**Four-wheeled planetary rover prototype**

**Who and why**
- A planetary robotics research group tests navigation and sampling on volcanic ground. It swaps experiments weekly, so equipment must mount on top without drilling.
- Volume: 12 a year.

**Carrying and driving**
- Payload 100 kg. Own mass at most 250 kg, for the group's trailer ramp.
- At least 1.5 m/s. Climbs 12° on loose ground (rolling resistance 0.1) without time limit.
- Climbs an 80 mm step slowly. With one wheel on an 80 mm stone, all four still carry load.
- Clears a 100 mm stone anywhere between the wheels.
- Turns within a 1.5 m radius at its centre, and travels diagonally at up to 20° without turning.

**Size**
- With wheels straight, at most 1.5 m long, 1.5 m wide and 1.6 m high.

**Energy**
- 48 V, to suit the group's chargers.
- Two hours at 1 m/s on level loose ground.
- One person changes the energy store in the field without tools.

**Must carry**
- Scanning lidar: 103 mm diameter, 72 mm high, one 1/4-20 thread underneath. Its centre at least 1.2 m above ground.
- Computer: 194 x 260 x 124 mm, 5.2 kg, four M4 threads on 150 x 140 mm.
- Satellite positioning with heading, and a wireless link.

**Safety and environment**
- Emergency stop to ISO 13850, on the rover and by radio. Computers stay on; restarting takes a deliberate act.
- A dead rover can be pushed by hand.
- Showers and blown volcanic sand.

**Cost**
- Build cost at most €40,000, without lidar and computer.

**Maker**
- A small special-vehicle builder with machining, sheet metal, welding, printing and electronics assembly. Outside suppliers cover castings, forgings, mouldings, composites, gears and coatings.

The designer's answer:

**What the ground asks of each wheel**

I aim for 200 kg, so the laden rover weighs 300 kg and each wheel carries 300 × 9.81 / 4 = 736 N. For stones taken at speed I use three times that, 2.2 kN on one wheel.

On the 12° slope the pull is 2,943 × (0.208 + 0.098) = 900 N. With a 20 x 11-9 quad tyre of 254 mm radius that makes 57 Nm a wheel. A wheel lifting its own quarter over an 80 mm step has a 185 mm lever and needs 136 Nm, before any push from the others. The tyre comes mounted on a four-stud rim, so I buy it.

**Keeping four wheels down**

Two rigid rockers joined by a differential would keep the wheels down without springs. At 1.5 m/s, though, every stone would reach the lidar and computer undamped. I choose double wishbones with a coil-over damper at each corner.

A wheel on an 80 mm stone twists the rover by a quarter of that, 20 mm at each corner. The dampers give 22 mm of droop and 61 mm of bump from the unladen position. The payload uses about 22 mm of the bump, which leaves 39 mm.

The damper acts on the lower arm, so the lower outer rod end takes the whole wheel load in bending. From ball to jam nut is 22 mm: 2,208 × 22 = 48.6 Nm. An M12 shank would see over 500 MPa. M16 x 1.5 sees about 175 MPa, so the outer ends have M16 shanks and the inner ones M12. Inside, the rod end on each lower arm's brace takes half the damper's thrust across its shank: 1.3 kN × 24 mm = 31 Nm, about 330 MPa in M12. Its maker must confirm that, or it needs M16 too.

**Where the motors go**

A gearmotor in the hub needs no shafts, but it adds 6.9 kg to a corner whose wheel already weighs 10.4 kg, and its cables flex with every steering stroke. I put the motors in the chassis and drive through telescopic cardan shafts.

The chassis is 316 mm wide inside. Motor, brake and encoder alone are 177 mm long, so two cannot lie across it in line. A right-angle gearbox reaches 152 mm inward and lets the motor lie lengthwise.

The 600 W motor gives 1.91 Nm at 3,000 rpm. Through 40:1 at 91 % that is 69 Nm at 75 rpm, or 2.0 m/s. The controller caps the peak at 138 Nm; the gearbox takes 176 Nm and the shaft 300 Nm. In the hub, a 3207 double-row bearing sits 66 mm inboard of the tyre's middle. At 2.2 kN it carries 146 Nm, roughly 5 kN on its loaded row. With 0.8 of that load sideways at the tread it is about 16 kN, above the static rating of one row, near 14 kN. The bearing's maker must allow that for rare blows, or the hub needs a larger bearing and case.

The outer cross lies on the kingpin. At 26° of lock and full droop the joint bends acos(cos 26° × cos 13.4°) = 29°, against 30° allowed. That fixes the lock at 26°.

**Steering each wheel alone**

A rack on each axle would save two actuators. But the tightest turn needs 26° on the inner wheel and 14.5° on the outer, while diagonal travel needs them equal. One linkage cannot do both, so each wheel has its own actuator.

The worst case is turning a braked, standing wheel: 736 × 0.8 × 0.1415 = 83 Nm. A 200 W motor on a 14 x 2 ball screw gives 1.8 kN, of which about 1.5 kN is left after the bushes. The steering lever is 83 mm straight ahead and never less than 68 mm at lock, so about 100 Nm remains. Two angular contact bearings hold the screw.

At the 3 kN peak the tie rod pulls 48 mm behind the push rods. That is 144 Nm, or 72 Nm in each 16 mm rod, about 190 MPa at its tapped end and over 300 MPa at its pin hole, whose notch fatigue has yet to be worked out. The rods are therefore tempered 42CrMo4, ground and chromed.

An actuator is 408 mm long and the chassis 340 mm wide, so the two on each nose lie one above the other, turned end for end. Their tie rods are as long as the wishbones and parallel to them, so a bump does not steer. One tie rod meets its upright above the axle and the other below, which lets one upright serve all four corners.

**Plates, not a welded frame**

A welded tube frame would need machining after welding to line up twenty pivots. I use two 12 mm side plates of 6061, 1,040 mm long. Each plate's two gearbox pilots and ten keyways for the clevises are routed in one set-up. In steel the pair would weigh 27 kg more.

A rover of 200 kg needs something to haul and lash it by, so a tow eye of 8 mm steel is screwed to each side plate at either end. Dragging the laden rover up a 20° ramp with its brakes gripping takes 2,943 × (0.342 + 0.8 × 0.940) = 3.2 kN, and holding it on a trailer that brakes at 0.8 g takes 2.4 kN. Two eyes share either load, and I size each for 2.9 kN. Its two M8 screws are 32 mm apart, their middle 61 mm above the shackle: 2,943 × 61 / 32 + 1,472 = 7.1 kN on the lower one, which shears at nearly 18 kN. Straight sideways an eye bears less: at the lower screw's hole, where 27 mm of its width are left, the steel reaches its 355 MPa at 355 × 288 / 45 = 2.3 kN. That is still above the 1.6 kN share.

At twelve rovers a year the cost aim rules out tooling. Flat parts are laser cut and drilled in jigs. Uprights, clevises and most steering parts are milled from 7075 or 6061; a cast upright would need a pattern and still the same bored seats. Wishbones are welded from S355 bar and bent tube. Hubs, stub axles and hub cases are turned.

Moulded carbon would make lighter battery pods, but it needs a mould. I roll and weld 5052 sheet instead. The pods' slanted ends leave the steered tyres about 20 mm at ride height.

**Energy, stopping and cables**

Driving at 1 m/s takes 294 W at the ground, about 390 W at 75 % efficiency. Logic and brakes add up to 113 W and the instruments up to 288 W. Two 48 V, 21 Ah packs hold 2,016 Wh, enough for 2.5 hours before converter losses and ageing. Each feeds one axle, 41 A at rated load, and the fuller one may feed all instruments, 6 A before losses. That leaves 3 A of the pack's 50 A for losses and falling voltage, so the controllers' current limits need working out again. A pack weighs 7.8 kg, lifts out by its handles and is held by two thumb screws. The pod lid has a wing screw and two thumb screws.

The stop button and radio stop lie in series in both channels of a safety relay. It cuts the supply of eight spring brakes, the drives' torque-off inputs and both contactors. The computers have their own supply, and only a reset button closes the relay again. To push a dead rover, someone pulls four rubber plugs from the belly and turns the brake levers. On the 12° slope up to 2,943 × (0.208 − 0.098) = 324 N then pulls it downhill, over whoever is reaching under it. Before this design is released, the latching levers must give way to a handle at the tail that one person can hold while pushing, and that lets the brakes grip when let go. The cables from it to four brakes, their pull and their slack still have to be worked out.

Controller leads are long enough to unplug with the belly plate let down 90 mm. Bare belly seams would admit fine dust, so these plates are bedded in sealant too; whoever lets one down cuts the sealant and renews it. Steering cables enter through sealing grommets in the nose. The lidar's spare cable is coiled under a strap on the pole.

**Deck and mast**

Two slotted rails run the deck's length and take M6 nuts, slid in from their ends. The mast stands on them: sawn slotted profile, cheap and easy to change. The computer hangs on a plate across it, and the lidar sits on top of a 40 mm pole.

**Building and servicing it**

Wishbones and pods are welded and coated first, and the steering actuators built on the noses. Gearmotors, clevises and tow eyes go on the side plates, which then close round noses and bulkheads. Bellies and electronics tray follow, then running gear, pods, deck, mast, lids and wheels. All ten board fuses lie under one deck hatch, though a payload in mid-deck covers it.

**Check against the brief**

- Payload 100 kg: to be tested on deck and rails; the running gear is sized for it, with the inner rod ends and wheel bearings still to be confirmed.
- Own mass: met on estimate, 200 kg; to be weighed.
- Speed: met, 2.0 m/s. Slope: 69 Nm against 57 Nm is enough if the wheels share the pull evenly; to be tested on loose ground, where the lower pair carries more. The motors' heat in the closed chassis has to be worked out first; should 69 Nm fall short, 50:1 gearboxes give 87 Nm at 1.6 m/s.
- 80 mm step: to be tested; 138 Nm leaves almost nothing over one wheel's own lift. Unaided, it would also need a grip of 185 / 174 = 1.06 at the edge, so the others' push must be calculated.
- Wheel on an 80 mm stone: to be tested. Unladen, only 2 mm of droop is spare, and a rover that stands slightly higher on its springs uses it up; it then needs shorter or softer ones.
- 100 mm clearance: met standing laden, 136 mm under the lower ball joints and 147 mm under the tow eyes. Not shown on the bump stops, with about 132 mm under the belly and 108 mm under the eyes. The tyres' squash still comes off these figures, and on the stops 8 mm of it uses up the eyes' margin; to be measured. If it is more, the eyes must sit higher or the buffers end the bump sooner.
- Turning: met, 425 / tan 26° + 388 = 1,260 mm. Diagonal travel: met, 26°.
- Size: met, 1,358 long, about 1,340 wide and 1,366 high.
- 48 V: met. Two hours: 2.5 by calculation, from which converter losses and ageing must still be taken; to be tested. Change without tools: met.
- Lidar centre: met, 1,330 mm. Lidar and computer threads: met. Positioning and wireless link: met, with two antennas for heading.
- Mounting without drilling: met, with limits. Nuts for mid-deck must be in the slots before the mast and rear enclosure are screwed down, and then stay there. An experiment there also needs feet, because the lidar's interface box stands 36 mm above the rails and cables cross there.
- Emergency stop: to be tested with wheels raised; performance level c, the least ISO 13850 allows, isn't shown yet and needs its own calculation. Pushing by hand: not met yet. The levers free the wheels, but not safely on a slope until they are replaced; the force through four 40:1 gearboxes is to be tested.
- Showers: to be tested. Blown sand: not met yet. Deck, nose and belly joints are bedded in sealant and hatches gasketed, but the ball screws have only wipers, the push rods' bushes not even those, and the drain holes of belly and pods admit fine dust. Each steering actuator needs a closed cover with wipers where its push rods come out, and all drains filters that still let water out. The covers have to be worked out round the moving yokes, the cable plugs and the motors' heat, and the filters' mesh tried with wet sand on it.
- Cost: not costed. Laser-cut plate, sheet pods, sawn profile, stock wheels and the shared upright serve it.

I accept two more limits. Turning on the spot would need 48° of lock, so it only works by scrubbing the tyres. At full lock the cardan joints make the wheel speed ripple. The model doesn't show three needed changes yet: it still has the latching levers instead of the handle at the tail, and it lacks the closed actuator covers with their wipers and the drain filters.

design.py (build123d, millimetres) builds the pieces and their assembly, and ends with product, the parts list, where each made piece names the folder of its shop programs. Its other words: bodies: what moves as one, the first standing still; joins: how the copies of a body hold; joints: a tree, each at 0 in the pose drawn; stops: copies that meet at the end of a range; loops: pins that close a linkage; couples: gears, screws, belts and cables; rolls: how it runs on the floor; springs: their two ends; order: each copy with the way it comes from, and how far; show: about six seconds of the product at work; along: threaded on before the wire is fixed; carries: the load of its use; yearly: how many are made in a year; spec: the ratings, loads, sizes and flows of such a product; drives: what moves each axis; tools: tool points with their payload; harnesses: wires and cables with their ends, holds and runs, cut to length. Part 1 of 4:

FILE: design.py
"""Four-wheel-drive, four-wheel-steered rover base with a sensor mast. x runs across it, the nose points to -y."""
from collections import defaultdict, namedtuple
from math import acos, asin, atan2, cos, degrees, dist, hypot, radians, sin, sqrt, tan

from build123d import *


# ---------------------------------------------------------------- sizes

# Wheels: 20 x 11-9 tyres on 9 x 8 rims
WHEELBASE = 850
TYRE_R, BEAD_R, RIM_HALF, LUGS = 254, 114.3, 101.6, 15
WHEEL_PCD, WHEEL_PILOT, RIM_DISC = 110, 60, 5  # 4 x 110 quad pattern
STUD_SEAT, STUD_L, STUD_PITCH = 10.5, 32, 1.25  # knurled wheel studs M10 x 1.25

# Chassis
HALF_WIDTH, SIDE_H, SIDE_T, MID_Z = 170, 216, 12, 308
NOSE_Y, CENTRE_HALF = 520, 150
BULKHEAD_T, BELLY_T, DECK_T = 12, 4, 5
INNER_HALF = HALF_WIDTH - SIDE_T
SIDE_X = HALF_WIDTH - SIDE_T / 2
FLOOR_Z, DECK_Z = MID_Z - SIDE_H / 2, MID_Z + SIDE_H / 2
DECK_TOP = DECK_Z + DECK_T
AXLE_Y = -WHEELBASE / 2
DECK_HALF, BELLY_LIP = 610, 6
BULKHEAD_SCREW_Z = 70
AXLE_EDGE_SCREWS, CENTRE_EDGE_SCREWS = (-485, -215), (-95, 95)
BELLY_SEAM = CENTRE_HALF + BULKHEAD_T / 2
DRAIN_D, AXLE_DRAINS, CENTRE_DRAINS = 5, (-500, -172), (300, 200)
LEAD_IN, DOWEL_D, DOWEL_L, DOWEL_OUT = 0.5, 5, 16, 6
WINDOW_W, WINDOW_H, TIE_SLOTS = 230, 120, (-85, -50, 50, 85)
TOW_EYE, TOW_EYE_AT, TOW_EYE_PITCH = (36, 99, 8), (-488, 242), 32  # placed by the middle of its two screws
TOW_EYE_MID, SHACKLE_D, SHACKLE_DROP = -23.5, 11, 61
RAIL_X, RAIL_W, RAIL_H = 125, 40, 12
RAIL_SCREWS = [(14 * (-1) ** k, y) for k, y in enumerate(range(-480, 481, 96))]

# Suspension: a parallelogram of two wishbones
PIVOT_X, PIVOT_HALF, PIVOT_SPAN, ARM = 198, 92, 100, 198
HANG = degrees(asin((MID_Z - TYRE_R) / ARM))
KINGPIN_X = PIVOT_X + ARM * cos(radians(HANG))
TUBE_D, TUBE_WALL, TUBE_START, BUNG_COLLAR = 25, 3, 30, 4
BUNG_D = TUBE_D - 2 * TUBE_WALL - 0.3
BRACE_MEETS, BRACE_ANGLE, BRACE_R = 150, 65, 50
BRACE_CORNER = BRACE_MEETS - PIVOT_SPAN / tan(radians(BRACE_ANGLE))
BRACE_TANGENT = BRACE_R * tan(radians(BRACE_ANGLE / 2))
BRACE_FIRST = BRACE_CORNER - BRACE_TANGENT - TUBE_START - BUNG_COLLAR
BRACE_SECOND = PIVOT_SPAN / sin(radians(BRACE_ANGLE)) - BRACE_TANGENT - 5
BALL_W = 28
CLEVIS_L, CLEVIS_W, CLEVIS_BASE, CLEVIS_EAR, CLEVIS_H, CLEVIS_PITCH = 84, 32, 8, 9, 42, 66
CLEVIS_GAP, CLEVIS_EYE, CLEVIS_LEAD_IN = BALL_W + 0.2, PIVOT_X - HALF_WIDTH, 1.5
TONGUE_L, TONGUE_W, TONGUE_H = 40, 12, 2  # locates each clevis in a keyway of the side plate
SHOULDER_D, SHOULDER_THREAD, CLEVIS_SHOULDER, LUG_SHOULDER, SHIM_T = 12, 16, 45, 40, 1  # ISO 7379 shoulder screws
END_R, EYE_W = 12, 26
DAMPER_Z, DAMPER_LONG, DAMPER_STROKE, DAMPER_SEAT = 366, 210, 45, 30
LUG_T, LUG_EYE, LUG_GAP = 6, 38, BALL_W + 0.3
LUG_ALONG = BRACE_MEETS - PIVOT_SPAN / 2 / tan(radians(BRACE_ANGLE))
LUG_SKEW = (LUG_GAP + LUG_T) / 2 / tan(radians(BRACE_ANGLE))
EYE_R, EYE_RISE = hypot(LUG_ALONG, LUG_EYE), degrees(atan2(LUG_EYE, LUG_ALONG)) - HANG
DAMPER_RISE = DAMPER_Z - MID_Z + PIVOT_HALF
DAMPER_WAY = (EYE_R * cos(radians(EYE_RISE)), EYE_R * sin(radians(EYE_RISE)) - DAMPER_RISE)
DAMPER_L = hypot(*DAMPER_WAY)
SPRING_D, SPRING_WIRE, SPRING_COILS, SPRING_FREE = 46, 7, 10, 155
SPRING_L = DAMPER_L - 2 * DAMPER_SEAT

# Upright and hub; z runs outboard from the kingpin
CASE_D, CASE_PCD, WEB_IN, WEB_OUT, CASE_END = 108, 90, 42, 58, 100
BEARING_BORE, BEARING_D, BEARING_W, BEARING_Z = 35, 72, 27, 62  # bearing 3207
SEAL_BORE, SEAL_D, SEAL_W = 45, 62, 7
BEARING_END, BEARING_SEAT = BEARING_Z + BEARING_W, BEARING_D - 0.025  # N6, for a bearing with C3 play
CASE_IN = WEB_OUT + 0.2  # the case stands off the web, so that its screws clamp the outer ring
HUB_FACE, HUB_FLANGE_D, HUB_FLANGE_T, HUB_NUT_Z = 139, 136, 12, 115
HORN_W, HORN_IN, HORN_OUT, HORN_TIP = 32, 46, 68, -14
POST_H = PIVOT_HALF - BALL_W / 2 - HORN_OUT
SPLINES, SPLINE_BORE, SHAFT_D, SPLINE_W = 6, 21, 25, 5  # ISO 14 spline 6 x 21 x 25
SHAFT_FIT, SPLINE_FLOOR, SPLINE_RUN_OUT, SPLINE_RELIEF, STUB_IN = SHAFT_D - 0.03, 10, 5.5, 6, 23
TOOTH_W = SPLINE_W - 0.07  # d10, the sliding fit of ISO 14
GROOVE_W = 2 * SPLINE_FLOOR * tan(radians(180 / SPLINES)) - TOOTH_W / cos(radians(180 / SPLINES))
# With three quarters of the teeth bearing, 138 N m press with 67 MPa in a yoke and with 33 MPa in the hub

# Half-shaft and gearmotor
CROSS_X, CROSS_EAR, DRIVE_Z, YOKE_L, YOKE_SCREW = 212, 23, 272, 50, 36
STUB_SPLINES = [(STUB_IN, YOKE_L - SPLINE_RUN_OUT), (BEARING_Z + SPLINE_RUN_OUT, HUB_NUT_Z - 3)]
SHAFT_L = dist((CROSS_X, DRIVE_Z), (KINGPIN_X, TYRE_R))
GEARBOX_D, GEARBOX_PILOT, GEARBOX_PCD, GEARBOX_BACK, GEARBOX_NECK, RATIO = 80, 60, 70, 112, 70, 40
MOTOR_SIDE, MOTOR_PILOT, MOTOR_PCD, DRIVE_SHAFT, STEER_SHAFT, MOTOR_SHAFT_L = 60, 50, 70, 14, 11, 30  # 60 mm servo flange
DRIVE_MOTOR_L, BRAKE_L, ENCODER_L, STEER_MOTOR_L = 115, 38, 24, 98
RELEASE_AT, RELEASE_PORT = (INNER_HALF - GEARBOX_BACK, AXLE_Y + GEARBOX_NECK + DRIVE_MOTOR_L + BRAKE_L / 2), 40  # under the brake's lever

# Steering actuator; z runs outboard along the screw, x to the rear
LOCK = 26
SCREW_Y, SCREW_RISE, SCREW_LEAD = -556, 54, 2
TIE_X, TIE_Y, TIE_RISE, TIE_D, TIE_START = 228, -508, 20, 18, 28
STEER_ARM, STEER_OFFSET, STEER_ARM_T = AXLE_Y - TIE_Y, TIE_X - PIVOT_X, 18
BLOCK_FRONT, BLOCK_BACK, BLOCK_HALF = -34, -NOSE_Y - SCREW_Y, 39
BLOCK_IN, BLOCK_OUT, COUPLING_ROOM, COUPLING_DEPTH, BLOCK_THROAT = -70, 19, 30, 47, 22
COUPLING_Z, SPINDLE_NUT_L = BLOCK_IN + 13, 10
CLAMP_PORTS = [(BLOCK_FRONT, 8.5, COUPLING_Z + z) for z in (5, 27)]  # in line with the coupling's clamp screws
THRUST_D, THRUST_W, STEADY_D, STEADY_W = 26, 8, 22, 7  # bearings 7000 A and 608
STEADY_SEAT = STEADY_D - 0.01
THRUST_OUT = BLOCK_OUT + 0.6  # the pair stands proud, so that the retainer preloads it
ROD_D, ROD_HALF, ROD_IN, ROD_OUT, BUSH_D, BUSH_L = 16, 26, -25, 209, 18, 10
ROD_GROUND = ROD_D - 0.05  # f7 with its chrome, for ISO 3547 bushes
CARRIAGE_Z, CARRIAGE_T, CARRIAGE_W, NUT_D, NUT_PITCH, PIN_D = 75, 16, 44, 21, 31, 5
GUIDE_Z, GUIDE_T, YOKE_T, YOKE_HALF, YOKE_SOCKET = 128, 12, 24, 14, 14
YOKE_Z = ROD_OUT - YOKE_SOCKET  # the sockets take the tie rod's moment of 144 N m
YOKE_BACK = TIE_Y - SCREW_Y - BALL_W / 2
RETAINER_T, RETAINER_SCREWS = 6, (32, 36)
NUT_SCREWS = (NUT_PITCH * cos(radians(30)), NUT_PITCH * sin(radians(30)))  # flanged miniature nut 14 x 2
BLOCK_SCREWS = [(side * ROD_HALF, z) for side in (1, -1) for z in (-44, -6)]
GUIDE_SCREWS = [(side * ROD_HALF, GUIDE_Z + GUIDE_T / 2) for side in (1, -1)]
BLOCK_DOWELS, GUIDE_DOWELS = [(0, -58), (0, 8)], [(side * 12, GUIDE_Z + GUIDE_T / 2) for side in (1, -1)]
PLUG_AT, PLUG_RISE, PLUG_L = (-10, -88), 20, 34
NOSE_GROMMETS = [(-124, 403), (-146, 403)]
NOSE_GROOVE, NOSE_GROOVE_Z = (290, 6, 1.5), -100

POD_BACK_T, POD_BACK_HALF, POD_WALL, POD_FLOOR_T, POD_TOP_T = 5, 135, 2, 3, 6
POD_IN, POD_OUT, POD_Z, POD_H = HALF_WIDTH + POD_BACK_T, 386, 205, 263
POD_PLAN = [(POD_IN, -233), (POD_OUT, -123), (POD_OUT, 123), (POD_IN, 233)]
POD_R, POD_MOUTH = 36, 118
POD_TOP = POD_Z + POD_H
POD_SCREWS = [(y, z) for y in (-55, 55) for z in (240, 380)]
POD_PORT_Z, POD_PORT_D, CHARGE_PORT_D, POD_DRAINS = 388, 30, 26, [(200, 170), (200, -170)]
HATCH_AT, HATCH = (265, 28), (140, 200)
LID_X, LID_Y, LID_T, LID_CORNER = (184, 362), (-85, 155), 4, (42, 22)
GASKET_W, GASKET_FREE, HOOD_GASKET_FREE = 6, 3, 1.5
GASKET_T, HOOD_GASKET_T = 2, 1  # hard stops squeeze the foam by a third
LID_Z, CLEAT_REBATE = POD_TOP + GASKET_T, GASKET_T + LID_T + 0.1
CLEAT_AT, CLEAT, CLEAT_PITCH = (258, -104), (120, 56, 10), 43
HANDLE_AT, HANDLE_PITCH, LATCH_AT = (250, 45), 84, (348, -14)
LID_SCREWS = [(205, 143), (315, 143)]  # with the cleat they enclose the gasket
BATTERY, BATTERY_POSTS, BATTERY_POST_D = (130, 190, 170), [(0, -87), (0, 79)], 16  # unequal grooves let the pack in one way only
BATTERY_POST_L = BATTERY[2] - 1
HOOD, HOOD_Z, HOOD_PITCH, CHARGE_Z = (54, 150, 110), 332, 120, 405

# Mast
MAST_Y, POST_W, POST_L, CROSSBAR_L = -120, 30, 217, 290
WASHER_T, SLEEVE_D = 2, 10  # wide washers and sleeves keep the screws from crushing the crossbar
UPPER_W, UPPER_L, POLE_W, POLE_L = 20, 242, 40, 596
RAIL_TOP = DECK_TOP + RAIL_H
CROSSBAR_TOP = RAIL_TOP + POST_L + POST_W
UPPER_Y = MAST_Y - POST_W / 2
PANEL_Y = UPPER_Y - UPPER_W / 2
POLE_Y = PANEL_Y + POLE_W / 2
Slot = namedtuple("Slot", "mouth lip width neck depth core")
SLOTS = {20: Slot(5.2, 1.8, 11, 3.4, 6, 4.2), 30: Slot(8.2, 2.2, 16.5, 5, 9, 6.8), 40: Slot(8.2, 4.3, 20, 7.5, 12, 6.8),
         "rail": Slot(8.2, 4.5, 16.5, 7.5, 9, None)}
GUSSET, GUSSET_T, GUSSET_SCREWS = 70, 5, (22, 56)
PANEL_T, PANEL_Z = 3, (684, 908)
PANEL_POST_SCREWS, PANEL_POLE_SCREWS = (696, 896), (720, 870)
COMPUTER, COMPUTER_Z, COMPUTER_SCREWS, FINS = (194, 260, 124), 775, (150, 140), 22
FAN, FAN_T, FAN_PITCH, FAN_RISE = 120, 25, 105, 15
LIDAR_D, LIDAR_BANDS = 103, (0, 19, 57, 72)
LIDAR_PLATE_D, LIDAR_PLATE_T, LIDAR_PLATE_PCD, POLE_PLATE_T, HEAD_ROOM = 62, 14, 51, 4, (16, 9.5)
LIDAR_Z = CROSSBAR_TOP + POLE_L + POLE_PLATE_T + LIDAR_PLATE_T
CLIP_X, CLIP_EYE = (-48, -26, 40, 72), 7
STRAP_X, STRAP_Z = POLE_W / 2 + 3, 1130

# Deck equipment
DISC_D, DISC_H, DISC_PITCH, DISC_LEAD, FRONT_DISC_Y = 90, 16, 50, -22, -598
STOP_AT, STOP_TURN, STOP_BOX, STOP_PITCH, STOP_OUTLET = (-62, -272), 15, (72, 68), 44, 10
IMU_AT, INTERFACE_AT, DECK_PORT_AT, DECK_PORT_D = (-5, -338), (-18, -90), (-24, 127), 40
DECK_SWITCHES, SWITCH_D, SWITCH_DEPTH, PANEL_NUT_H = {"Main switch": (30, 124), "Reset button": (74, 124)}, 22, 45, 4
ENTRY_CABLES = {"left payload feed": 6.5, "radio stop": 6, "right payload feed": 6.5, "stop button": 6.5, "vehicle network": 5}
ENTRY_PCD = 22
DECK_HATCH_AT, HAND_HOLE, DECK_HATCH = (0, -25), (164, 218), (200, 254, 4)  # over all ten fuses
DECK_HATCH_SCREWS = [(side * 94, k * 78) for side in (1, -1) for k in (-1.5, -0.5, 0.5, 1.5)]
ENCLOSURE, ENCLOSURE_Y, ENCLOSURE_LID, ENCLOSURE_WALL, ENCLOSURE_FLOOR = (340, 280, 137), 420, 58, 3, 4
ENCLOSURE_FEET = [(side * RAIL_X, y) for side in (1, -1) for y in (-110, -20)]
GLAND_X, GLAND_Z = (105, 63, 21, -21, -63, -105, -147), 57
INNER_PLATE, INNER_PLATE_Y, INNER_PLATE_Z, INNER_PLATE_SCREWS = (326, 128, 3), 68, 13, (270, 112)
REAR_DISC_AT, GROUND_PLANE_D, GROUND_PLANE_T = (-12, 40), 120, 3
GROUND_POSTS = [(-62, 0), (-118, 0)]
ACCESS_AT, ANTENNA_AT, ANTENNA_BLOCK, ANTENNA_PITCH = (-40, 42), (215, 105, 49), (30, 46, 20), 26
ANTENNA_BACKING = (56, 76, 3)

# Electronics tray
TRAY, TRAY_POSTS, SPACER_D, SPACER_L, STANDOFF_L = (304, 290, 3), (284, 260), 12, 16, 12
TRAY_Z = FLOOR_Z + SPACER_L
BOARD_T = 1.6
POWER_BOARD, POWER_BOARD_SCREWS, POWER_BOARD_AT = (150, 86), (90, 74), (-40, -99)
FUSE_Y, CORNER_FUSE_X, FUSE_PEG = 28, (22, 11), 2.4
STOP_BOARD, STOP_BOARD_SCREWS = (116, 100), (104, 88)
CONTACTOR_AT, CONVERTER_AT, RELAY_AT, VEHICLE_AT = (128, -79), (-92, 0), (-139, -65), (108, 0)
CONTACTOR_STUDS = {"in": (-10, -10, 58), "out": (-10, 10, 58)}
CONTROLLER_AT, CHOPPER_AT = (122, -290), (0, -320)

X, Y, Z = Vector(1, 0, 0), Vector(0, 1, 0), Vector(0, 0, 1)

# Cased electronics: size, pitch of the two M4 threads underneath (along y), and sockets as (kind, place, way out)
Case = namedtuple("Case", "size pitch sockets")
CASES = {
    "Corner controller": Case((56, 160, 70), 120, {
        "steer": ("Micro-Fit 2x5", (0, -64, 73), Z), "motor": ("MR60", (0, -40, 73), Z), "brake": ("Micro-Fit 2x1", (0, -14, 73), Z),
        "encoder": ("Micro-Fit 2x3", (0, 10, 73), Z), "bus": ("Micro-Fit 2x4", (-10, 36, 73), Z), "supply": ("XT60", (8, 62, 73), Z)}),
    "Vehicle controller": Case((84, 104, 36), 60, {"bus": ("JST XA 6", (-22, -24, 39), Z), "net": ("RJ45", (-26, 30, 39), Z)}),
    "Logic converter": Case((64, 92, 38), 70, {
        "front": ("JST VH 2", (4, -32, 41), Z), "rear": ("JST VH 2", (4, 34, 41), Z), "out": ("Mini-Fit 2x1", (4, 12, 41), Z)}),
    "Contactor": Case((44, 46, 56), 32, {"coil": ("Micro-Fit 2x2", (12, 0, 59), Z)}),
    "Safety relay": Case((23, 100, 110), 70, {"terminals": ("pluggable 3.81 14", (0, 0, 113), Z)}),
    "Brake chopper": Case((150, 110, 30), 80, {}),
    "Inertial sensor": Case((44, 50, 25), 30, {"usb": ("USB-C", (25, 8, 12), X)}),
    "Lidar interface": Case((46, 108, 42), 70, {
        "lidar": ("M12 8", (12, 57, 24), Y), "net": ("RJ45", (-11, 57, 24), Y)}),
    "Network switch": Case((80, 90, 60), 60, {
        "radio": ("RJ45", (21, -48, 41), -Y), "computer": ("RJ45", (-21, -48, 41), -Y),
        "supply": ("Micro-Fit 2x1", (-20, -15, 63), Z), "receiver": ("RJ45", (0, 25, 63), Z)}),
    "Payload converter": Case((120, 90, 60), 60, {
        "left": ("XT30", (42, -48, 41), -Y), "right": ("XT30", (0, -48, 41), -Y), "computer": ("Mini-Fit 2x1", (-42, -48, 41), -Y),
        "switch": ("Micro-Fit 2x1", (25, -15, 63), Z)}),
    "Radio stop": Case((40, 90, 60), 60, {"loop": ("Micro-Fit 2x3", (0, -48, 41), -Y)}),
    "Positioning receiver": Case((32, 90, 60), 60, {
        "front": ("SMA", (0, -48, 41), -Y), "rear": ("SMA", (0, -25, 63), Z), "net": ("RJ45", (0, 25, 63), Z)}),
    "Access point": Case((76, 200, 30), 120, {"net": ("RJ45", (12, -103, 15), -Y), "aerial": ("SMA", (22, 103, 15), Y)}),
}
ENCLOSURE_UNITS = {"Network switch": 84, "Payload converter": -21, "Radio stop": -105, "Positioning receiver": -147}

# Fasteners by thread size
PITCH = {3: 0.5, 4: 0.7, 5: 0.8, 6: 1, 6.35: 1.27, 8: 1.25, 10: 1.5, 12: 1.75, 16: 1.5}  # M16 is fine
CLEAR = {4: 4.5, 5: 5.5, 6: 6.6, 8: 9, 10: 11}
CAP_HEAD = {4: (7, 3), 5: (8.5, 4), 6: (10, 5), 8: (13, 6), 10: (16, 8), 12: (18, 10)}
BUTTON_HEAD = {4: (7.6, 2.2, 2.5), 5: (9.5, 2.75, 3), 6: (10.5, 3.3, 4), 6.35: (11.1, 3.4, 4), 8: (14, 4.4, 5)}
FLANGE_NUT_H, WHEEL_NUT_H = 11.4, 10


def wishbone_angle(damper_length):
    """How far the wishbones stand above their rest when the damper has this length."""
    return 90 - EYE_RISE - degrees(acos((EYE_R ** 2 + DAMPER_RISE ** 2 - damper_length ** 2) / (2 * EYE_R * DAMPER_RISE)))


def slide_travel(steer):
    """How far the push rods stand out when the wheel's front is steered outboard by this angle."""
    out = STEER_OFFSET * (cos(radians(steer)) - 1) + STEER_ARM * sin(radians(steer))
    back = STEER_OFFSET * sin(radians(steer)) + STEER_ARM * (1 - cos(radians(steer)))
    reach = KINGPIN_X - PIVOT_X
    return out + reach - sqrt(reach ** 2 - back ** 2)


def circle_of(pcd, count=4, start=45):
    return [(pcd / 2 * cos(radians(start + k * 360 / count)), pcd / 2 * sin(radians(start + k * 360 / count))) for k in range(count)]


def corners_of(pitch, at=(0, 0)):
    return [(at[0] + i * pitch[0] / 2, at[1] + j * pitch[1] / 2) for i, j in ((1, 1), (-1, 1), (-1, -1), (1, -1))]


def pair_of(pitch, at=(0, 0), turn=0):
    return [(at[0] + x, at[1] + y) for x, y in circle_of(pitch, 2, turn)]


def shifted(points, by):
    return [(x + by[0], y + by[1]) for x, y in points]


def both_ends(points):
    """The points, and the same turned half round."""
    return [*points, *[(-x, -y) for x, y in points]]


def mirrored(points):
    """The points, and the same on the other side of x = 0."""
    return [*points, *[(-x, y) for x, y in points]]


# ---------------------------------------------------------------- holes

Bore = namedtuple("Bore", "kind d depth at along")  # kind: drill, ream, dowel (reamed blind) or one of THREADED
THREADED = ("tap", "blind", "core")  # through, blind, or in a profile's core


def bores(kind, d, depth, along, points):
    return [Bore(kind, d, depth, Vector(at), along) for at in points]


def clearance(screw, thickness, points, top=None):
    return bores("drill", CLEAR[screw], thickness, -Z, [(x, y, thickness if top is None else top) for x, y in points])


def tapped(screw, thickness, points, top=None):
    return bores("tap", screw, thickness, -Z, [(x, y, thickness if top is None else top) for x, y in points])


def side_edge_threads(stations):
    return [b for way in (1, -1) for b in bores("blind", 6, 14, -way * Y, [(y, way * SIDE_H / 2, SIDE_T / 2) for y in stations])]


BULKHEAD_THREADS = [b for way in (1, -1) for b in bores(
    "blind", 6, 15, -way * X, [(way * INNER_HALF, z, BULKHEAD_T / 2) for z in (BULKHEAD_SCREW_Z, 0, -BULKHEAD_SCREW_Z)])]
CLEVIS_SEATS = [*[(AXLE_Y + y, z) for z in (-PIVOT_HALF, PIVOT_HALF) for y in (0, PIVOT_SPAN)], (AXLE_Y + PIVOT_SPAN / 2, DAMPER_Z - MID_Z)]
GEARBOX_SEAT = (AXLE_Y, DRIVE_Z - MID_Z)
SIDE_SCREWS = mirrored([(y, z) for y in (NOSE_Y - BULKHEAD_T / 2, BELLY_SEAM) for z in (BULKHEAD_SCREW_Z, 0, -BULKHEAD_SCREW_Z)])
AXLE_PLATE_SCREWS = [(side * SIDE_X, y) for side in (1, -1) for y in AXLE_EDGE_SCREWS]
CENTRE_PLATE_SCREWS = [(side * SIDE_X, y) for side in (1, -1) for y in CENTRE_EDGE_SCREWS]
DECK_SCREWS = both_ends(AXLE_PLATE_SCREWS) + CENTRE_PLATE_SCREWS
DECK_RAIL_SCREWS = [(side * RAIL_X + x, y) for side in (1, -1) for x, y in RAIL_SCREWS]
ENTRY_HOLES = dict(zip(ENTRY_CABLES, circle_of(ENTRY_PCD, len(ENTRY_CABLES), 0)))
RODS = pair_of(2 * ROD_HALF, turn=90)
STANDOFFS = both_ends(corners_of(POWER_BOARD_SCREWS, POWER_BOARD_AT)) + corners_of(STOP_BOARD_SCREWS)
CLEAT_SCREWS = [(k * CLEAT_PITCH, 1) for k in (-1, 0, 1)]
PANEL_POST_HOLES = [(side * RAIL_X, z - COMPUTER_Z) for side in (1, -1) for z in PANEL_POST_SCREWS]
PANEL_POLE_HOLES = [(0, z - COMPUTER_Z) for z in PANEL_POLE_SCREWS]
LIDAR_PLATE_SCREWS = circle_of(LIDAR_PLATE_PCD, start=0)
ANTENNA_SCREWS = pair_of(ANTENNA_PITCH, (ANTENNA_AT[1], ANTENNA_AT[2] + 48), 90)


def case_screws(name, at=(0, 0)):
    return pair_of(CASES[name].pitch, at, 90)


HOLES = {
    "Side plate": [*clearance(6, SIDE_T, SIDE_SCREWS + mirrored([(GEARBOX_SEAT[0] + y, GEARBOX_SEAT[1] + z) for y, z in circle_of(GEARBOX_PCD)])),
                   *tapped(8, SIDE_T, [p for seat in mirrored(CLEVIS_SEATS) for p in pair_of(CLEVIS_PITCH, seat)] + [(y, z - MID_Z) for y, z in POD_SCREWS]
                            + mirrored(pair_of(TOW_EYE_PITCH, (TOW_EYE_AT[0], TOW_EYE_AT[1] - MID_Z), 90))),
                   *side_edge_threads([y for x, y in DECK_SCREWS if x > 0])],
    "Nose plate": [*clearance(8, BULKHEAD_T, both_ends([(x, SCREW_RISE + z) for z, x in BLOCK_SCREWS])),
                   *clearance(6, BULKHEAD_T, both_ends([(x, SCREW_RISE + z) for z, x in GUIDE_SCREWS])),
                   *bores("ream", DOWEL_D - 0.02, BULKHEAD_T, -Z, [(*at, BULKHEAD_T) for at in both_ends([(x, SCREW_RISE + z) for z, x in BLOCK_DOWELS + GUIDE_DOWELS])]),
                   *bores("drill", 12, BULKHEAD_T, -Z, [(x, z - MID_Z, BULKHEAD_T) for x, z in NOSE_GROMMETS]), *BULKHEAD_THREADS],
    "Bulkhead": BULKHEAD_THREADS,
    "Axle belly": [*clearance(6, BELLY_T, AXLE_PLATE_SCREWS),
                   *clearance(4, BELLY_T, mirrored(case_screws("Corner controller", CONTROLLER_AT)) + case_screws("Brake chopper", CHOPPER_AT))],
    "Centre belly": [*clearance(6, BELLY_T, CENTRE_PLATE_SCREWS), *clearance(4, BELLY_T, corners_of(TRAY_POSTS))],
    "Deck": [*clearance(6, DECK_T, DECK_SCREWS), *clearance(5, DECK_T, DECK_RAIL_SCREWS), *tapped(4, DECK_T, shifted(DECK_HATCH_SCREWS, DECK_HATCH_AT)),
             *clearance(4, DECK_T, pair_of(DISC_PITCH, (0, FRONT_DISC_Y)) + pair_of(STOP_PITCH, STOP_AT, STOP_TURN) + case_screws("Inertial sensor", IMU_AT))],
    "Deck rail": tapped(5, RAIL_H, RAIL_SCREWS),
    "Tow eye": clearance(8, TOW_EYE[2], pair_of(TOW_EYE_PITCH, turn=90)),
    "Pivot clevis": [*clearance(8, CLEVIS_BASE, pair_of(CLEVIS_PITCH)),
                     *bores("ream", SHOULDER_D, CLEVIS_GAP + 2 * CLEVIS_EAR, X, [(-CLEVIS_GAP / 2 - CLEVIS_EAR, 0, CLEVIS_EYE)])],
    "Wishbone leg": [*bores("blind", 12, 26, Z, [(0, 0, 0)]), *bores("blind", 16, 30, -Z, [(0, 0, ARM - 2 * TUBE_START)])],
    "Wishbone bung": bores("tap", 12, 24, Z, [(0, 0, 0)]),
    "Damper lug": bores("ream", SHOULDER_D, LUG_T, -Z, [(0, LUG_EYE, LUG_T)]),
    "Tie rod": [*bores("blind", 10, 24, Z, [(0, 0, 0)]), *bores("blind", 10, 24, -Z, [(0, 0, ARM - 2 * TIE_START)])],
    "Upright": [*bores("drill", CLEAR[8], WEB_OUT - WEB_IN, Z, [(x, y, WEB_IN) for x, y in circle_of(CASE_PCD)]),
                *[b for way in (1, -1) for b in bores("tap", 12, HORN_OUT - HORN_IN, -way * Y, [(0, way * HORN_OUT, 0)])],
                *bores("tap", 10, STEER_ARM_T, -Y, [(-STEER_ARM, TIE_RISE - BALL_W / 2, STEER_OFFSET)])],
    "Hub case": bores("blind", 8, 22, Z, [(x, y, CASE_IN) for x, y in circle_of(CASE_PCD)]),
    "Wheel hub": bores("ream", STUD_SEAT, HUB_FLANGE_T, -Z, [(*at, HUB_FACE) for at in circle_of(WHEEL_PCD)]),
    "Steering block": [*bores("blind", 5, 12, Z, [(x, y, BLOCK_IN) for x, y in circle_of(MOTOR_PCD)]),
                       *bores("blind", 5, 12, -Z, [(x, y, BLOCK_OUT) for x, y in corners_of(RETAINER_SCREWS)]),
                       *bores("blind", 8, 17, -X, [(BLOCK_BACK, y, z) for y, z in BLOCK_SCREWS]),
                       *bores("dowel", DOWEL_D + 0.03, DOWEL_OUT + 1, -X, [(BLOCK_BACK, y, z) for y, z in BLOCK_DOWELS]),
                       *bores("drill", 8, 27, X, CLAMP_PORTS)],
    "Guide plate": [*bores("blind", 6, 17, -X, [(BLOCK_BACK, y, GUIDE_T / 2) for y, _ in GUIDE_SCREWS]),
                    *bores("dowel", DOWEL_D + 0.03, DOWEL_OUT + 1, -X, [(BLOCK_BACK, y, GUIDE_T / 2) for y, _ in GUIDE_DOWELS])],
    "Carriage": [*tapped(5, CARRIAGE_T, corners_of(NUT_SCREWS)), *bores("ream", ROD_D, CARRIAGE_T, -Z, [(x, y, CARRIAGE_T) for x, y in RODS]),
                 *bores("drill", PIN_D, CARRIAGE_W, X, [(-CARRIAGE_W / 2, y, CARRIAGE_T / 2) for _, y in RODS])],
    "Push rod": [*bores("blind", 8, 18, -Z, [(0, 0, ROD_OUT)]), *bores("drill", PIN_D, ROD_D, X, [(-ROD_D / 2, 0, CARRIAGE_Z + CARRIAGE_T / 2)])],
    "Steering yoke": [*clearance(8, YOKE_T, RODS), *bores("tap", 10, 20, -X, [(YOKE_BACK, TIE_RISE - SCREW_RISE, TIE_X - YOKE_Z)])],
    "Bearing retainer": [*clearance(5, RETAINER_T, corners_of(RETAINER_SCREWS)), *bores("drill", ROD_D + 1, RETAINER_T, -Z, [(*at, RETAINER_T) for at in RODS])],
    "Tray": [*clearance(4, TRAY[2], corners_of(TRAY_POSTS) + case_screws("Vehicle controller", VEHICLE_AT) + case_screws("Logic converter", CONVERTER_AT)
                        + case_screws("Safety relay", RELAY_AT) + both_ends(case_screws("Contactor", CONTACTOR_AT))),
             *bores("drill", 7.1, TRAY[2], -Z, [(x, y, TRAY[2]) for x, y in STANDOFFS])],
    "Spacer": bores("tap", 4, SPACER_L, -Z, [(0, 0, SPACER_L)]),
    "Pod back": clearance(8, POD_BACK_T, POD_SCREWS),
    "Pod floor": clearance(6, POD_FLOOR_T, shifted(BATTERY_POSTS, HATCH_AT)),
    "Battery post": [*bores("blind", 6, 16, Z, [(0, 0, 0)]), *bores("blind", 6, 18, -Z, [(0, 0, BATTERY_POST_L)])],
    "Pod top": tapped(5, POD_TOP_T, [*shifted(CLEAT_SCREWS, CLEAT_AT), LATCH_AT, *LID_SCREWS]),
    "Pod lid": [*clearance(5, LID_T, [LATCH_AT, *LID_SCREWS]), *clearance(4, LID_T, pair_of(HANDLE_PITCH, HANDLE_AT))],
    "Lid cleat": clearance(5, CLEAT[2], CLEAT_SCREWS),
    "Mast post": bores("core", 8, 24, -Z, [(0, POST_W / 2, POST_L)]),
    "Upper post": bores("core", 5, 18, Z, [(0, 0, 0)]),
    "Lidar pole": [*bores("core", 8, 24, Z, [(0, 0, 0)]), *bores("core", 8, 24, -Z, [(0, 0, POLE_L)])],
    "Mast crossbar": [*bores("drill", SLEEVE_D + 0.2, POST_W, X, [(-POST_W / 2, y, z) for y, z in ((POST_W / 2, RAIL_X), (POST_W / 2, -RAIL_X), (POLE_Y - MAST_Y, 0))]),
                      *[b for d, depth in ((CLEAR[5], POST_W), (9, 4)) for b in bores("drill", d, depth, -X, [(POST_W / 2, -POST_W / 2, z) for z in (RAIL_X, -RAIL_X)])]],
    "Computer plate": [*clearance(4, PANEL_T, PANEL_POST_HOLES + corners_of(COMPUTER_SCREWS)), *clearance(6, PANEL_T, PANEL_POLE_HOLES)],
    "Pole plate": [*clearance(8, POLE_PLATE_T, [(0, 0)]), *clearance(4, POLE_PLATE_T, LIDAR_PLATE_SCREWS)],
    "Lidar plate": [*bores("drill", 6.8, LIDAR_PLATE_T, Z, [(0, 0, 0)]), *bores("blind", 4, 9.5, Z, [(*at, 0) for at in LIDAR_PLATE_SCREWS])],
    "Deck hatch": clearance(4, DECK_HATCH[2], shifted(DECK_HATCH_SCREWS, DECK_HATCH_AT) + case_screws("Lidar interface", INTERFACE_AT)),
    "Antenna backing": clearance(5, ANTENNA_BACKING[2], pair_of(ANTENNA_PITCH, turn=90)),
    "Enclosure plate": clearance(4, INNER_PLATE[2], corners_of(INNER_PLATE_SCREWS) + [p for name, x in ENCLOSURE_UNITS.items() for p in case_screws(name, (x, 0))]),
    "Ground plane": clearance(4, GROUND_PLANE_T, pair_of(DISC_PITCH) + GROUND_POSTS),
    "Antenna block": clearance(5, ANTENNA_BLOCK[2], pair_of(ANTENNA_PITCH, turn=90)),
    # tapped holes of bought units
    "Gearbox": [*bores("blind", 6, 15, -Z, [(x, y, 0) for x, y in circle_of(GEARBOX_PCD)]),
                *bores("blind", 5, 12, -X, [(GEARBOX_NECK, y, z - GEARBOX_BACK) for y, z in circle_of(MOTOR_PCD)])],
    "Hub yoke": [b for way in (1, -1) for b in bores("tap", 6, 8, -way * X, [(way * 20.5, 0, YOKE_SCREW)])],
    "Lid handle": bores("blind", 4, 8, Z, [(x, y, 0) for x, y in pair_of(HANDLE_PITCH)]),
    "Computer": [*bores("blind", 4, 9, Z, [(x, y, 0) for x, y in corners_of(COMPUTER_SCREWS)]),
                 *bores("blind", 4, 10, -Z, [(x, y, COMPUTER[2] + 1) for x, y in corners_of((FAN_PITCH, FAN_PITCH), (0, FAN_RISE))])],
    "Lidar base": bores("blind", 6.35, 8, Z, [(0, 0, 0)]),  # 1/4-20 tripod thread
    "Disc antenna": bores("blind", 4, 8, Z, [(x, y, 0) for x, y in pair_of(DISC_PITCH)]),
    "Rod antenna base": bores("blind", 5, 14, X, [(-25, 0, z - ANTENNA_AT[2]) for _, z in ANTENNA_SCREWS]),
    "Stop base": bores("blind", 4, 9, Z, [(x, y, 0) for x, y in pair_of(STOP_PITCH)]),
    "T-nut 30": bores("tap", 6, 6, -Z, [(0, 0, -0.4)]),
    "T-nut rail": bores("tap", 6, 7.5, -Z, [(0, 0, -0.4)]),
    "T-nut 40": bores("tap", 6, 9, -Z, [(0, 0, -0.4)]),
    "T-nut 20": bores("tap", 4, 4.4, -Z, [(0, 0, -0.4)]),
    **{name: bores("blind", 4, 9, Z, [(x, y, 0) for x, y in case_screws(name)]) for name in CASES},
}

# Turned outlines as (diameter, z), from the inboard end to the outboard end
TURNED = {
    "Wishbone leg": ([(TUBE_D - 2, 0), (TUBE_D, 1), (TUBE_D, ARM - 2 * TUBE_START - 1), (TUBE_D - 2, ARM - 2 * TUBE_START)], []),
    "Wishbone bung": ([(TUBE_D - 2, 0), (TUBE_D, 1), (TUBE_D, BUNG_COLLAR), (BUNG_D, BUNG_COLLAR), (BUNG_D, 23), (BUNG_D - 2, 24)], []),
    "Tie rod": ([(TIE_D - 2, 0), (TIE_D, 1), (TIE_D, ARM - 2 * TIE_START - 1), (TIE_D - 2, ARM - 2 * TIE_START)], []),
    "Ball post": ([(24, 0), (24, 3), (20, POST_H)], [(12.2, 0), (12.2, POST_H)]),
    "Push rod": ([(ROD_D - 2, ROD_IN), (ROD_D, ROD_IN + 1), (ROD_D, ROD_OUT - 0.5), (ROD_D - 1, ROD_OUT)], []),
    "Spacer": ([(SPACER_D - 1, 0), (SPACER_D, 0.5), (SPACER_D, SPACER_L - 0.5), (SPACER_D - 1, SPACER_L)], []),
    "Battery post": ([(BATTERY_POST_D - 1, 0), (BATTERY_POST_D, 0.5), (BATTERY_POST_D, BATTERY_POST_L - 12), (BATTERY_POST_D - 6, BATTERY_POST_L)], []),
    "Hub case": ([(CASE_D - 2, CASE_IN), (CASE_D, CASE_IN + 1), (CASE_D, CASE_END - 10), (CASE_D - 20, CASE_END)],
                 [(BEARING_D + 2, CASE_IN), (BEARING_SEAT, CASE_IN + 1), (BEARING_SEAT, BEARING_END), (SEAL_D, BEARING_END), (SEAL_D, CASE_END - 1), (SEAL_D + 1, CASE_END)]),
    "Wheel hub": ([(BEARING_BORE - 2, BEARING_Z + 0.5), (BEARING_BORE + 0.01, BEARING_Z + 1.5), (BEARING_BORE + 0.01, BEARING_END), (SEAL_BORE - 1, BEARING_END),
                   (SEAL_BORE, BEARING_END + 1), (SEAL_BORE, CASE_END + 3), (58, CASE_END + 10), (58, HUB_FACE - HUB_FLANGE_T - 3), (64, HUB_FACE - HUB_FLANGE_T),
                   (HUB_FLANGE_D - 2, HUB_FACE - HUB_FLANGE_T), (HUB_FLANGE_D, HUB_FACE - HUB_FLANGE_T + 1), (HUB_FLANGE_D, HUB_FACE - 1),
                   (HUB_FLANGE_D - 2, HUB_FACE), (WHEEL_PILOT - 0.2, HUB_FACE), (WHEEL_PILOT - 0.2, HUB_FACE + 5), (WHEEL_PILOT - 2, HUB_FACE + 6)],
                  [(SHAFT_D + 2, BEARING_Z + 0.5), (SHAFT_D, BEARING_Z + 1.5), (SHAFT_D, BEARING_Z + SPLINE_RELIEF), (SPLINE_BORE, BEARING_Z + SPLINE_RELIEF + 2),
                   (SPLINE_BORE, HUB_NUT_Z), (44, HUB_NUT_Z), (44, HUB_FACE + 5), (46, HUB_FACE + 6)]),
    "Stub axle": ([(SHAFT_D - 2, STUB_IN), (SHAFT_FIT, STUB_IN + 1), (SHAFT_FIT, YOKE_L - 0.8), (SHAFT_D + 1.5, YOKE_L), (SEAL_BORE - 1, YOKE_L), (SEAL_BORE, YOKE_L + 0.5),
                   (SEAL_BORE, BEARING_Z - 1), (SEAL_BORE - 1, BEARING_Z), (SHAFT_D + 1.5, BEARING_Z), (SHAFT_FIT, BEARING_Z + 0.8), (SHAFT_FIT, HUB_NUT_Z - 6),
                   (16, HUB_NUT_Z - 3.5), (16, HUB_NUT_Z + 24.5), (13, HUB_NUT_Z + 26)], []),
}


# ---------------------------------------------------------------- features shared by many pieces

def bar(d, start, way, length, mode=Mode.ADD):
    add(Solid.make_cylinder(d / 2, length, Plane(start, z_dir=way)), mode=mode)


def disc(d, z0, z1, at=(0, 0), mode=Mode.ADD):
    bar(d, (*at, z0), Z, z1 - z0, mode)


def slab(width, depth, z0, z1, at=(0, 0), r=0, mode=Mode.ADD):
    with BuildSketch(Plane.XY.offset(z0)) as plan:
        with Locations(at):
            RectangleRounded(width, depth, r) if r else Rectangle(width, depth)
    extrude(plan.sketch, z1 - z0, mode=mode)


def spun(outline, mode=Mode.ADD):
    """Revolves an outline of (diameter, z) about z."""
    with BuildSketch(Plane.XZ) as half:
        Polygon(*[(d / 2, z) for d, z in outline], align=None)
    revolve(half.sketch, Axis.Z, mode=mode)


def ring(bore, d, z0, z1, mode=Mode.ADD):
    spun([(bore, z0), (d, z0), (d, z1), (bore, z1)], mode)


def hexagon(flats, z0, z1, mode=Mode.ADD):
    with BuildSketch(Plane.XY.offset(z0)) as plan:
        RegularPolygon(flats / 2, 6, major_radius=False)
    extrude(plan.sketch, z1 - z0, mode=mode)


def turned_blank(name):
    outside, inside = TURNED[name]
    spun(outside + (inside[::-1] or [(0, outside[-1][1]), (0, outside[0][1])]))


def drill_holes(name):
    """Cuts the piece's listed holes; below a blind thread or a dowel's seat, the first drill runs on and leaves its point."""
    for hole in HOLES[name]:
        bar(hole.d, hole.at, hole.along, hole.depth, Mode.SUBTRACT)
        if hole.kind in ("blind", "dowel"):
            under, further = (PITCH[hole.d], 3 * PITCH[hole.d]) if hole.kind == "blind" else (0.3, 0.5)
            core, deep = hole.d - under, hole.depth + further
            bar(core, hole.at, hole.along, deep, Mode.SUBTRACT)
            add(Solid.make_cone(core / 2, 0, 0.3 * core, Plane(hole.at + hole.along * deep, z_dir=hole.along)), mode=Mode.SUBTRACT)


def bored_seat(d, mouth, floor, at=(0, 0)):
    """A bore along z with a lead-in at its mouth."""
    inward = Z if floor > mouth else -Z
    bar(d, (*at, mouth), inward, abs(floor - mouth), Mode.SUBTRACT)
    add(Solid.make_cone(d / 2 + LEAD_IN, d / 2, LEAD_IN, Plane((*at, mouth), z_dir=inward)), mode=Mode.SUBTRACT)


def spline_section():
    """The bore of a splined hub."""
    with BuildSketch() as section:
        with PolarLocations(SPLINE_BORE / 2, SPLINES):
            Rectangle(SPLINE_W, SPLINE_W)
        Circle(SPLINE_BORE / 2)
        Circle(SHAFT_D / 2, mode=Mode.INTERSECT)
    return section.sketch


def spline_grooves(z0, z1):
    """Cuts the grooves between a shaft's straight-sided teeth."""
    for x, y in circle_of(2 * SPLINE_FLOOR, SPLINES, 90):
        with BuildSketch(Plane((x, y, (z0 + z1) / 2), x_dir=Z, z_dir=(x, y, 0))) as floor:
            SlotCenterToCenter(z1 - z0, GROOVE_W)
        extrude(floor.sketch, 3, taper=-180 / SPLINES, mode=Mode.SUBTRACT)


def slotted_section(cell, cells=1):
    """Slotted profile, one cell wide in x and one or two in y."""
    slot, half = SLOTS[cell], cell / 2
    floor = slot.width / 2 - (slot.depth - slot.neck)
    flank = [(slot.mouth / 2, 0), (slot.mouth / 2, slot.lip), (slot.width / 2, slot.lip), (slot.width / 2, slot.neck), (floor, slot.depth)]
    groove = [(half - deep, across) for across, deep in flank] + [(half - deep, -across) for across, deep in flank[::-1]]
    middles = [(k - (cells - 1) / 2) * cell for k in range(cells)]
    with BuildSketch() as section:
        RectangleRounded(cell, cell * cells, cell / 15)
        for y, turn in [(y, turn) for y in middles for turn in (0, 180)] + [(middles[-1], 90), (middles[0], 270)]:
            with Locations(Location((0, y, 0), (0, 0, turn))):
                Polygon(*groove, align=None, mode=Mode.SUBTRACT)
        with Locations(*[(0, y) for y in middles]):
            Circle(slot.core / 2, mode=Mode.SUBTRACT)
        if cells == 2:
            RectangleRounded(cell - 6, cell - slot.width - 4.5, 1.5, mode=Mode.SUBTRACT)
    return section.sketch


def pod_plan(inset=0):
    with BuildSketch() as plan:
        Polygon(*POD_PLAN, align=None)
        fillet(plan.vertices(), POD_R)
        if inset:
            offset(amount=-inset)
    return plan.sketch


def pod_plate_plan():
    """Fills the wall, and reaches through its mouth to the pod's back."""
    inside = pod_plan(POD_WALL + 0.1)
    with BuildSketch() as plan:
        add(inside)
        with Locations((POD_IN, 0)):
            Rectangle(2 * POD_WALL, 2 * POD_MOUTH - 0.4, align=(Align.MIN, Align.CENTER))
    return plan.sketch


# ---------------------------------------------------------------- made pieces: chassis

def make_side_plate():
    """One beam from nose to tail; z points outboard."""
    with BuildPart() as plate:
        with BuildSketch():
            Rectangle(2 * NOSE_Y, SIDE_H)
            with Locations(*mirrored([GEARBOX_SEAT])):
                Circle(GEARBOX_PILOT / 2, mode=Mode.SUBTRACT)
            with Locations((0, POD_PORT_Z - MID_Z)):
                Circle(POD_PORT_D / 2 + 3, mode=Mode.SUBTRACT)  # battery leads
        extrude(amount=SIDE_T)
        with BuildSketch(Plane.XY.offset(SIDE_T)):
            with Locations(*mirrored(CLEVIS_SEATS)):
                SlotOverall(TONGUE_L, TONGUE_W)
        extrude(amount=-TONGUE_H - 0.5, mode=Mode.SUBTRACT)
        drill_holes("Side plate")
    return plate.part


def make_nose_plate():
    with BuildPart() as plate:
        with BuildSketch():
            Rectangle(2 * INNER_HALF, SIDE_H)
        extrude(amount=BULKHEAD_T)
        with BuildSketch(Plane.XY.offset(BULKHEAD_T)):
            with Locations((0, NOSE_GROOVE_Z)):
                SlotOverall(*NOSE_GROOVE[:2])
        extrude(amount=-NOSE_GROOVE[2], mode=Mode.SUBTRACT)
        drill_holes("Nose plate")
    return plate.part


def make_bulkhead():
    with BuildPart() as plate:
        with BuildSketch():
            Rectangle(2 * INNER_HALF, SIDE_H)
            RectangleRounded(WINDOW_W, WINDOW_H, 15, mode=Mode.SUBTRACT)
            with Locations(*[(x, WINDOW_H / 2 + 15) for x in TIE_SLOTS], (0, -WINDOW_H / 2 - 15)):
                SlotOverall(20, 10, mode=Mode.SUBTRACT)  # bridges for cable ties
            with Locations(*pair_of(WINDOW_W + 30)):
                SlotOverall(20, 10, rotation=90, mode=Mode.SUBTRACT)
        extrude(amount=BULKHEAD_T)
        drill_holes("Bulkhead")
    return plate.part


def make_axle_belly():
    with BuildPart() as plate:
        with BuildSketch() as plan:
            with Locations((0, -BELLY_SEAM)):
                Rectangle(2 * HALF_WIDTH - 1, NOSE_Y + BELLY_LIP - BELLY_SEAM, align=(Align.CENTER, Align.MAX))  # passes between the tow eyes
            fillet(plan.vertices().group_by(Axis.Y)[0], 5)
            with Locations(*mirrored([RELEASE_AT])):
                Circle(RELEASE_PORT / 2, mode=Mode.SUBTRACT)
            with Locations(*mirrored([(CENTRE_DRAINS[0] / 2, y) for y in AXLE_DRAINS])):
                Circle(DRAIN_D / 2, mode=Mode.SUBTRACT)
        extrude(amount=BELLY_T)
        drill_holes("Axle belly")
    return plate.part


def make_centre_belly():
    with BuildPart() as plate:
        slab(2 * HALF_WIDTH, 2 * BELLY_SEAM - 1, 0, BELLY_T, r=2)
        for at in corners_of(CENTRE_DRAINS):
            disc(DRAIN_D, 0, BELLY_T, at, Mode.SUBTRACT)
        drill_holes("Centre belly")
    return plate.part


def make_deck():
    with BuildPart() as plate:
        with BuildSketch():
            RectangleRounded(2 * HALF_WIDTH, 2 * DECK_HALF, 6)
            with Locations((0, FRONT_DISC_Y)):
                Circle(DISC_D / 2 + 6)
            with Locations((0, FRONT_DISC_Y + DISC_LEAD)):
                Circle(7, mode=Mode.SUBTRACT)  # antenna lead
            with Locations(DECK_PORT_AT):
                Circle(DECK_PORT_D / 2, mode=Mode.SUBTRACT)
            with Locations(DECK_HATCH_AT):
                RectangleRounded(*HAND_HOLE, 8, mode=Mode.SUBTRACT)
            with Locations(*DECK_SWITCHES.values()):
                Circle(SWITCH_D / 2 + 0.15, mode=Mode.SUBTRACT)  # 22.3 mm panel holes of IEC 60947-5-1
        extrude(amount=DECK_T)
        drill_holes("Deck")
    return plate.part


def make_deck_hatch():
    with BuildPart() as plate:
        slab(*DECK_HATCH[:2], 0, DECK_HATCH[2], DECK_HATCH_AT, 8)
        drill_holes("Deck hatch")
    return plate.part

def rail_section():
    """Flat rail with a heavy-lipped 8 mm slot."""
    slot = SLOTS["rail"]
    with BuildSketch() as section:
        Rectangle(RAIL_W, RAIL_H, align=(Align.CENTER, Align.MIN))
        chamfer(section.vertices().group_by(Axis.Y)[-1], 1.5)
        with Locations((0, RAIL_H)):
            Rectangle(slot.mouth, 2 * slot.lip, mode=Mode.SUBTRACT)
        with Locations((0, RAIL_H - slot.lip)):
            Rectangle(slot.width, slot.depth - slot.lip, align=(Align.CENTER, Align.MAX), mode=Mode.SUBTRACT)
    return section.sketch


def make_deck_rail():
    section = Plane.XZ * rail_section()
    with BuildPart() as rail:
        extrude(section, DECK_HALF, both=True)
        drill_holes("Deck rail")
    return rail.part


def make_tow_eye():
    """Lies on the side plate: z points outboard, y up."""
    with BuildPart() as eye:
        slab(*TOW_EYE[:2], 0, TOW_EYE[2], (0, TOW_EYE_MID), END_R)
        disc(SHACKLE_D, 0, TOW_EYE[2], (0, -SHACKLE_DROP), Mode.SUBTRACT)
        drill_holes("Tow eye")
    return eye.part


# ---------------------------------------------------------------- made pieces: suspension and hubs

def make_pivot_clevis():
    with BuildPart() as clevis:
        with BuildSketch(Plane.YZ) as ear:
            Rectangle(CLEVIS_W, CLEVIS_H, align=(Align.CENTER, Align.MIN))
            fillet(ear.vertices().group_by(Axis.Y)[-1], END_R)
        extrude(amount=CLEVIS_GAP / 2 + CLEVIS_EAR, both=True)
        with BuildSketch(Plane.XZ):
            flank = [(CLEVIS_GAP / 2, CLEVIS_BASE), (CLEVIS_GAP / 2, CLEVIS_H - CLEVIS_LEAD_IN), (CLEVIS_GAP / 2 + CLEVIS_LEAD_IN, CLEVIS_H)]
            Polygon(*flank, *[(-x, z) for x, z in flank[::-1]], align=None)
        extrude(amount=CLEVIS_W / 2, both=True, mode=Mode.SUBTRACT)
        slab(CLEVIS_L, CLEVIS_W, 0, CLEVIS_BASE, r=8)
        with BuildSketch():
            SlotOverall(TONGUE_L - 0.06, TONGUE_W - 0.06)
        extrude(amount=-TONGUE_H)
        chamfer(clevis.edges().group_by(Axis.Z)[0], LEAD_IN)
        drill_holes("Pivot clevis")
    return clevis.part


def make_wishbone_leg():
    with BuildPart() as leg:
        turned_blank("Wishbone leg")
        drill_holes("Wishbone leg")
    return leg.part


def make_wishbone_bung():
    with BuildPart() as bung:
        turned_blank("Wishbone bung")
        drill_holes("Wishbone bung")
    return bung.part


def make_wishbone_brace():
    """Lies as in the wishbone: the leg runs along x from the front pivot."""
    start = Vector(TUBE_START + BUNG_COLLAR, PIVOT_SPAN)
    with BuildPart() as brace:
        with BuildLine() as path:
            first = Line(start, start + X * BRACE_FIRST)
            bend = JernArc(first @ 1, first % 1, BRACE_R, -BRACE_ANGLE)
            Line(bend @ 1, bend @ 1 + (bend % 1) * BRACE_SECOND)
        with BuildSketch(Plane(start, x_dir=Y, z_dir=X)):
            Circle(TUBE_D / 2)
            Circle(TUBE_D / 2 - TUBE_WALL, mode=Mode.SUBTRACT)
        sweep(path=path.line)
        bar(TUBE_D + 0.2, (0, 0, 0), X, ARM, Mode.SUBTRACT)  # notch for the leg
    return brace.part


def make_damper_lug():
    saddle_r = 15.5
    with BuildPart() as lug:
        with BuildSketch() as side:
            Polygon((LUG_SKEW - 19, 4), (LUG_SKEW + 19, 4), (13, LUG_EYE + 14), (-14, LUG_EYE + 14), align=None)
            fillet(side.vertices().group_by(Axis.Y)[-1], END_R)
            with Locations((LUG_SKEW, TUBE_D / 2 - saddle_r)):
                SlotCenterToCenter(LUG_T / tan(radians(BRACE_ANGLE)), 2 * saddle_r, mode=Mode.SUBTRACT)  # sits aslant on the brace
        extrude(amount=LUG_T)
        drill_holes("Damper lug")
    return lug.part


def make_spring():
    with BuildPart() as spring:
        ring(SPRING_D - 2 * SPRING_WIRE, SPRING_D, 0, SPRING_L)
    return spring.part


def make_upright():
    with BuildPart() as upright:
        with BuildSketch(Plane.XY.offset(WEB_IN)) as web:
            Circle(CASE_D / 2)
            Rectangle(HORN_W, 2 * HORN_OUT)
            with Locations((0, TIE_RISE - BALL_W / 2)):
                Rectangle(STEER_ARM + EYE_W / 2, STEER_ARM_T, align=Align.MAX)
            fillet([v for v in web.vertices() if abs(hypot(v.X, v.Y) - CASE_D / 2) < 0.01 and v.X < HORN_W], 11)
        extrude(amount=WEB_OUT - WEB_IN)
        with BuildSketch(Plane.XZ.offset(HORN_IN), Plane.XZ.offset(-HORN_OUT)) as horn:
            with Locations((0, HORN_TIP)):
                Rectangle(HORN_W, WEB_IN - HORN_TIP, align=(Align.CENTER, Align.MIN))
            fillet(horn.vertices().group_by(Axis.Y)[0], END_R)
        extrude(amount=HORN_OUT - HORN_IN)
        with BuildSketch(Plane.XZ.offset(BALL_W / 2 - TIE_RISE)) as steering_arm:
            with Locations((-STEER_ARM, WEB_IN)):
                Rectangle(EYE_W, WEB_IN - STEER_OFFSET + END_R, align=(Align.CENTER, Align.MAX))
            fillet(steering_arm.vertices().group_by(Axis.Y)[0], END_R)
        extrude(amount=STEER_ARM_T)
        disc(BEARING_SEAT - 0.04, WEB_OUT, BEARING_Z)  # pilot, which clamps the bearing's outer ring
        bored_seat(SEAL_D, BEARING_Z, BEARING_Z - SEAL_W - 2)
        disc(SEAL_D - 10, WEB_IN, BEARING_Z, mode=Mode.SUBTRACT)
        drill_holes("Upright")
    return upright.part


def make_ball_post():
    with BuildPart() as post:
        turned_blank("Ball post")
    return post.part


def make_hub_case():
    with BuildPart() as case:
        turned_blank("Hub case")
        drill_holes("Hub case")
    return case.part


def make_wheel_hub():
    section = Plane.XY.offset(BEARING_Z) * spline_section()
    with BuildPart() as hub:
        turned_blank("Wheel hub")
        extrude(section, HUB_NUT_Z - BEARING_Z, mode=Mode.SUBTRACT)
        drill_holes("Wheel hub")
    return hub.part


def make_stub_axle():
    with BuildPart() as stub:
        turned_blank("Stub axle")
        for ends in STUB_SPLINES:
            spline_grooves(*ends)
    return stub.part


# ---------------------------------------------------------------- made pieces: steering

def make_steering_block():
    with BuildPart() as block:
        slab(BLOCK_BACK - BLOCK_FRONT, 2 * BLOCK_HALF, BLOCK_IN, BLOCK_OUT, ((BLOCK_BACK + BLOCK_FRONT) / 2, 0), 3)
        bored_seat(MOTOR_PILOT, BLOCK_IN, BLOCK_IN + 3.5)
        disc(COUPLING_ROOM, BLOCK_IN, BLOCK_IN + COUPLING_DEPTH, mode=Mode.SUBTRACT)
        disc(BLOCK_THROAT, BLOCK_IN, BLOCK_OUT, mode=Mode.SUBTRACT)
        bored_seat(THRUST_D, BLOCK_OUT, THRUST_OUT - 2 * THRUST_W)
        for at in RODS:
            disc(ROD_D + 1, BLOCK_IN, BLOCK_OUT, at, Mode.SUBTRACT)
            bored_seat(BUSH_D, BLOCK_OUT, BLOCK_OUT - BUSH_L, at)
        drill_holes("Steering block")
    return block.part


def make_guide_plate():
    with BuildPart() as plate:
        slab(BLOCK_BACK - BLOCK_FRONT, 2 * BLOCK_HALF, 0, GUIDE_T, ((BLOCK_BACK + BLOCK_FRONT) / 2, 0), 3)
        bored_seat(STEADY_SEAT, 0, STEADY_W)
        disc(STEADY_D - 4, 0, GUIDE_T, mode=Mode.SUBTRACT)
        for at in RODS:
            disc(ROD_D + 1, 0, GUIDE_T, at, Mode.SUBTRACT)
            bored_seat(BUSH_D, 0, BUSH_L, at)
        drill_holes("Guide plate")
    return plate.part


def make_carriage():
    with BuildPart() as carriage:
        slab(CARRIAGE_W, 2 * BLOCK_HALF, 0, CARRIAGE_T, r=6)
        bored_seat(NUT_D, 0, CARRIAGE_T)
        drill_holes("Carriage")
    return carriage.part


def make_push_rod():
    with BuildPart() as rod:
        turned_blank("Push rod")
        disc(ROD_GROUND, ROD_IN, ROD_OUT, mode=Mode.INTERSECT)
        drill_holes("Push rod")
    return rod.part
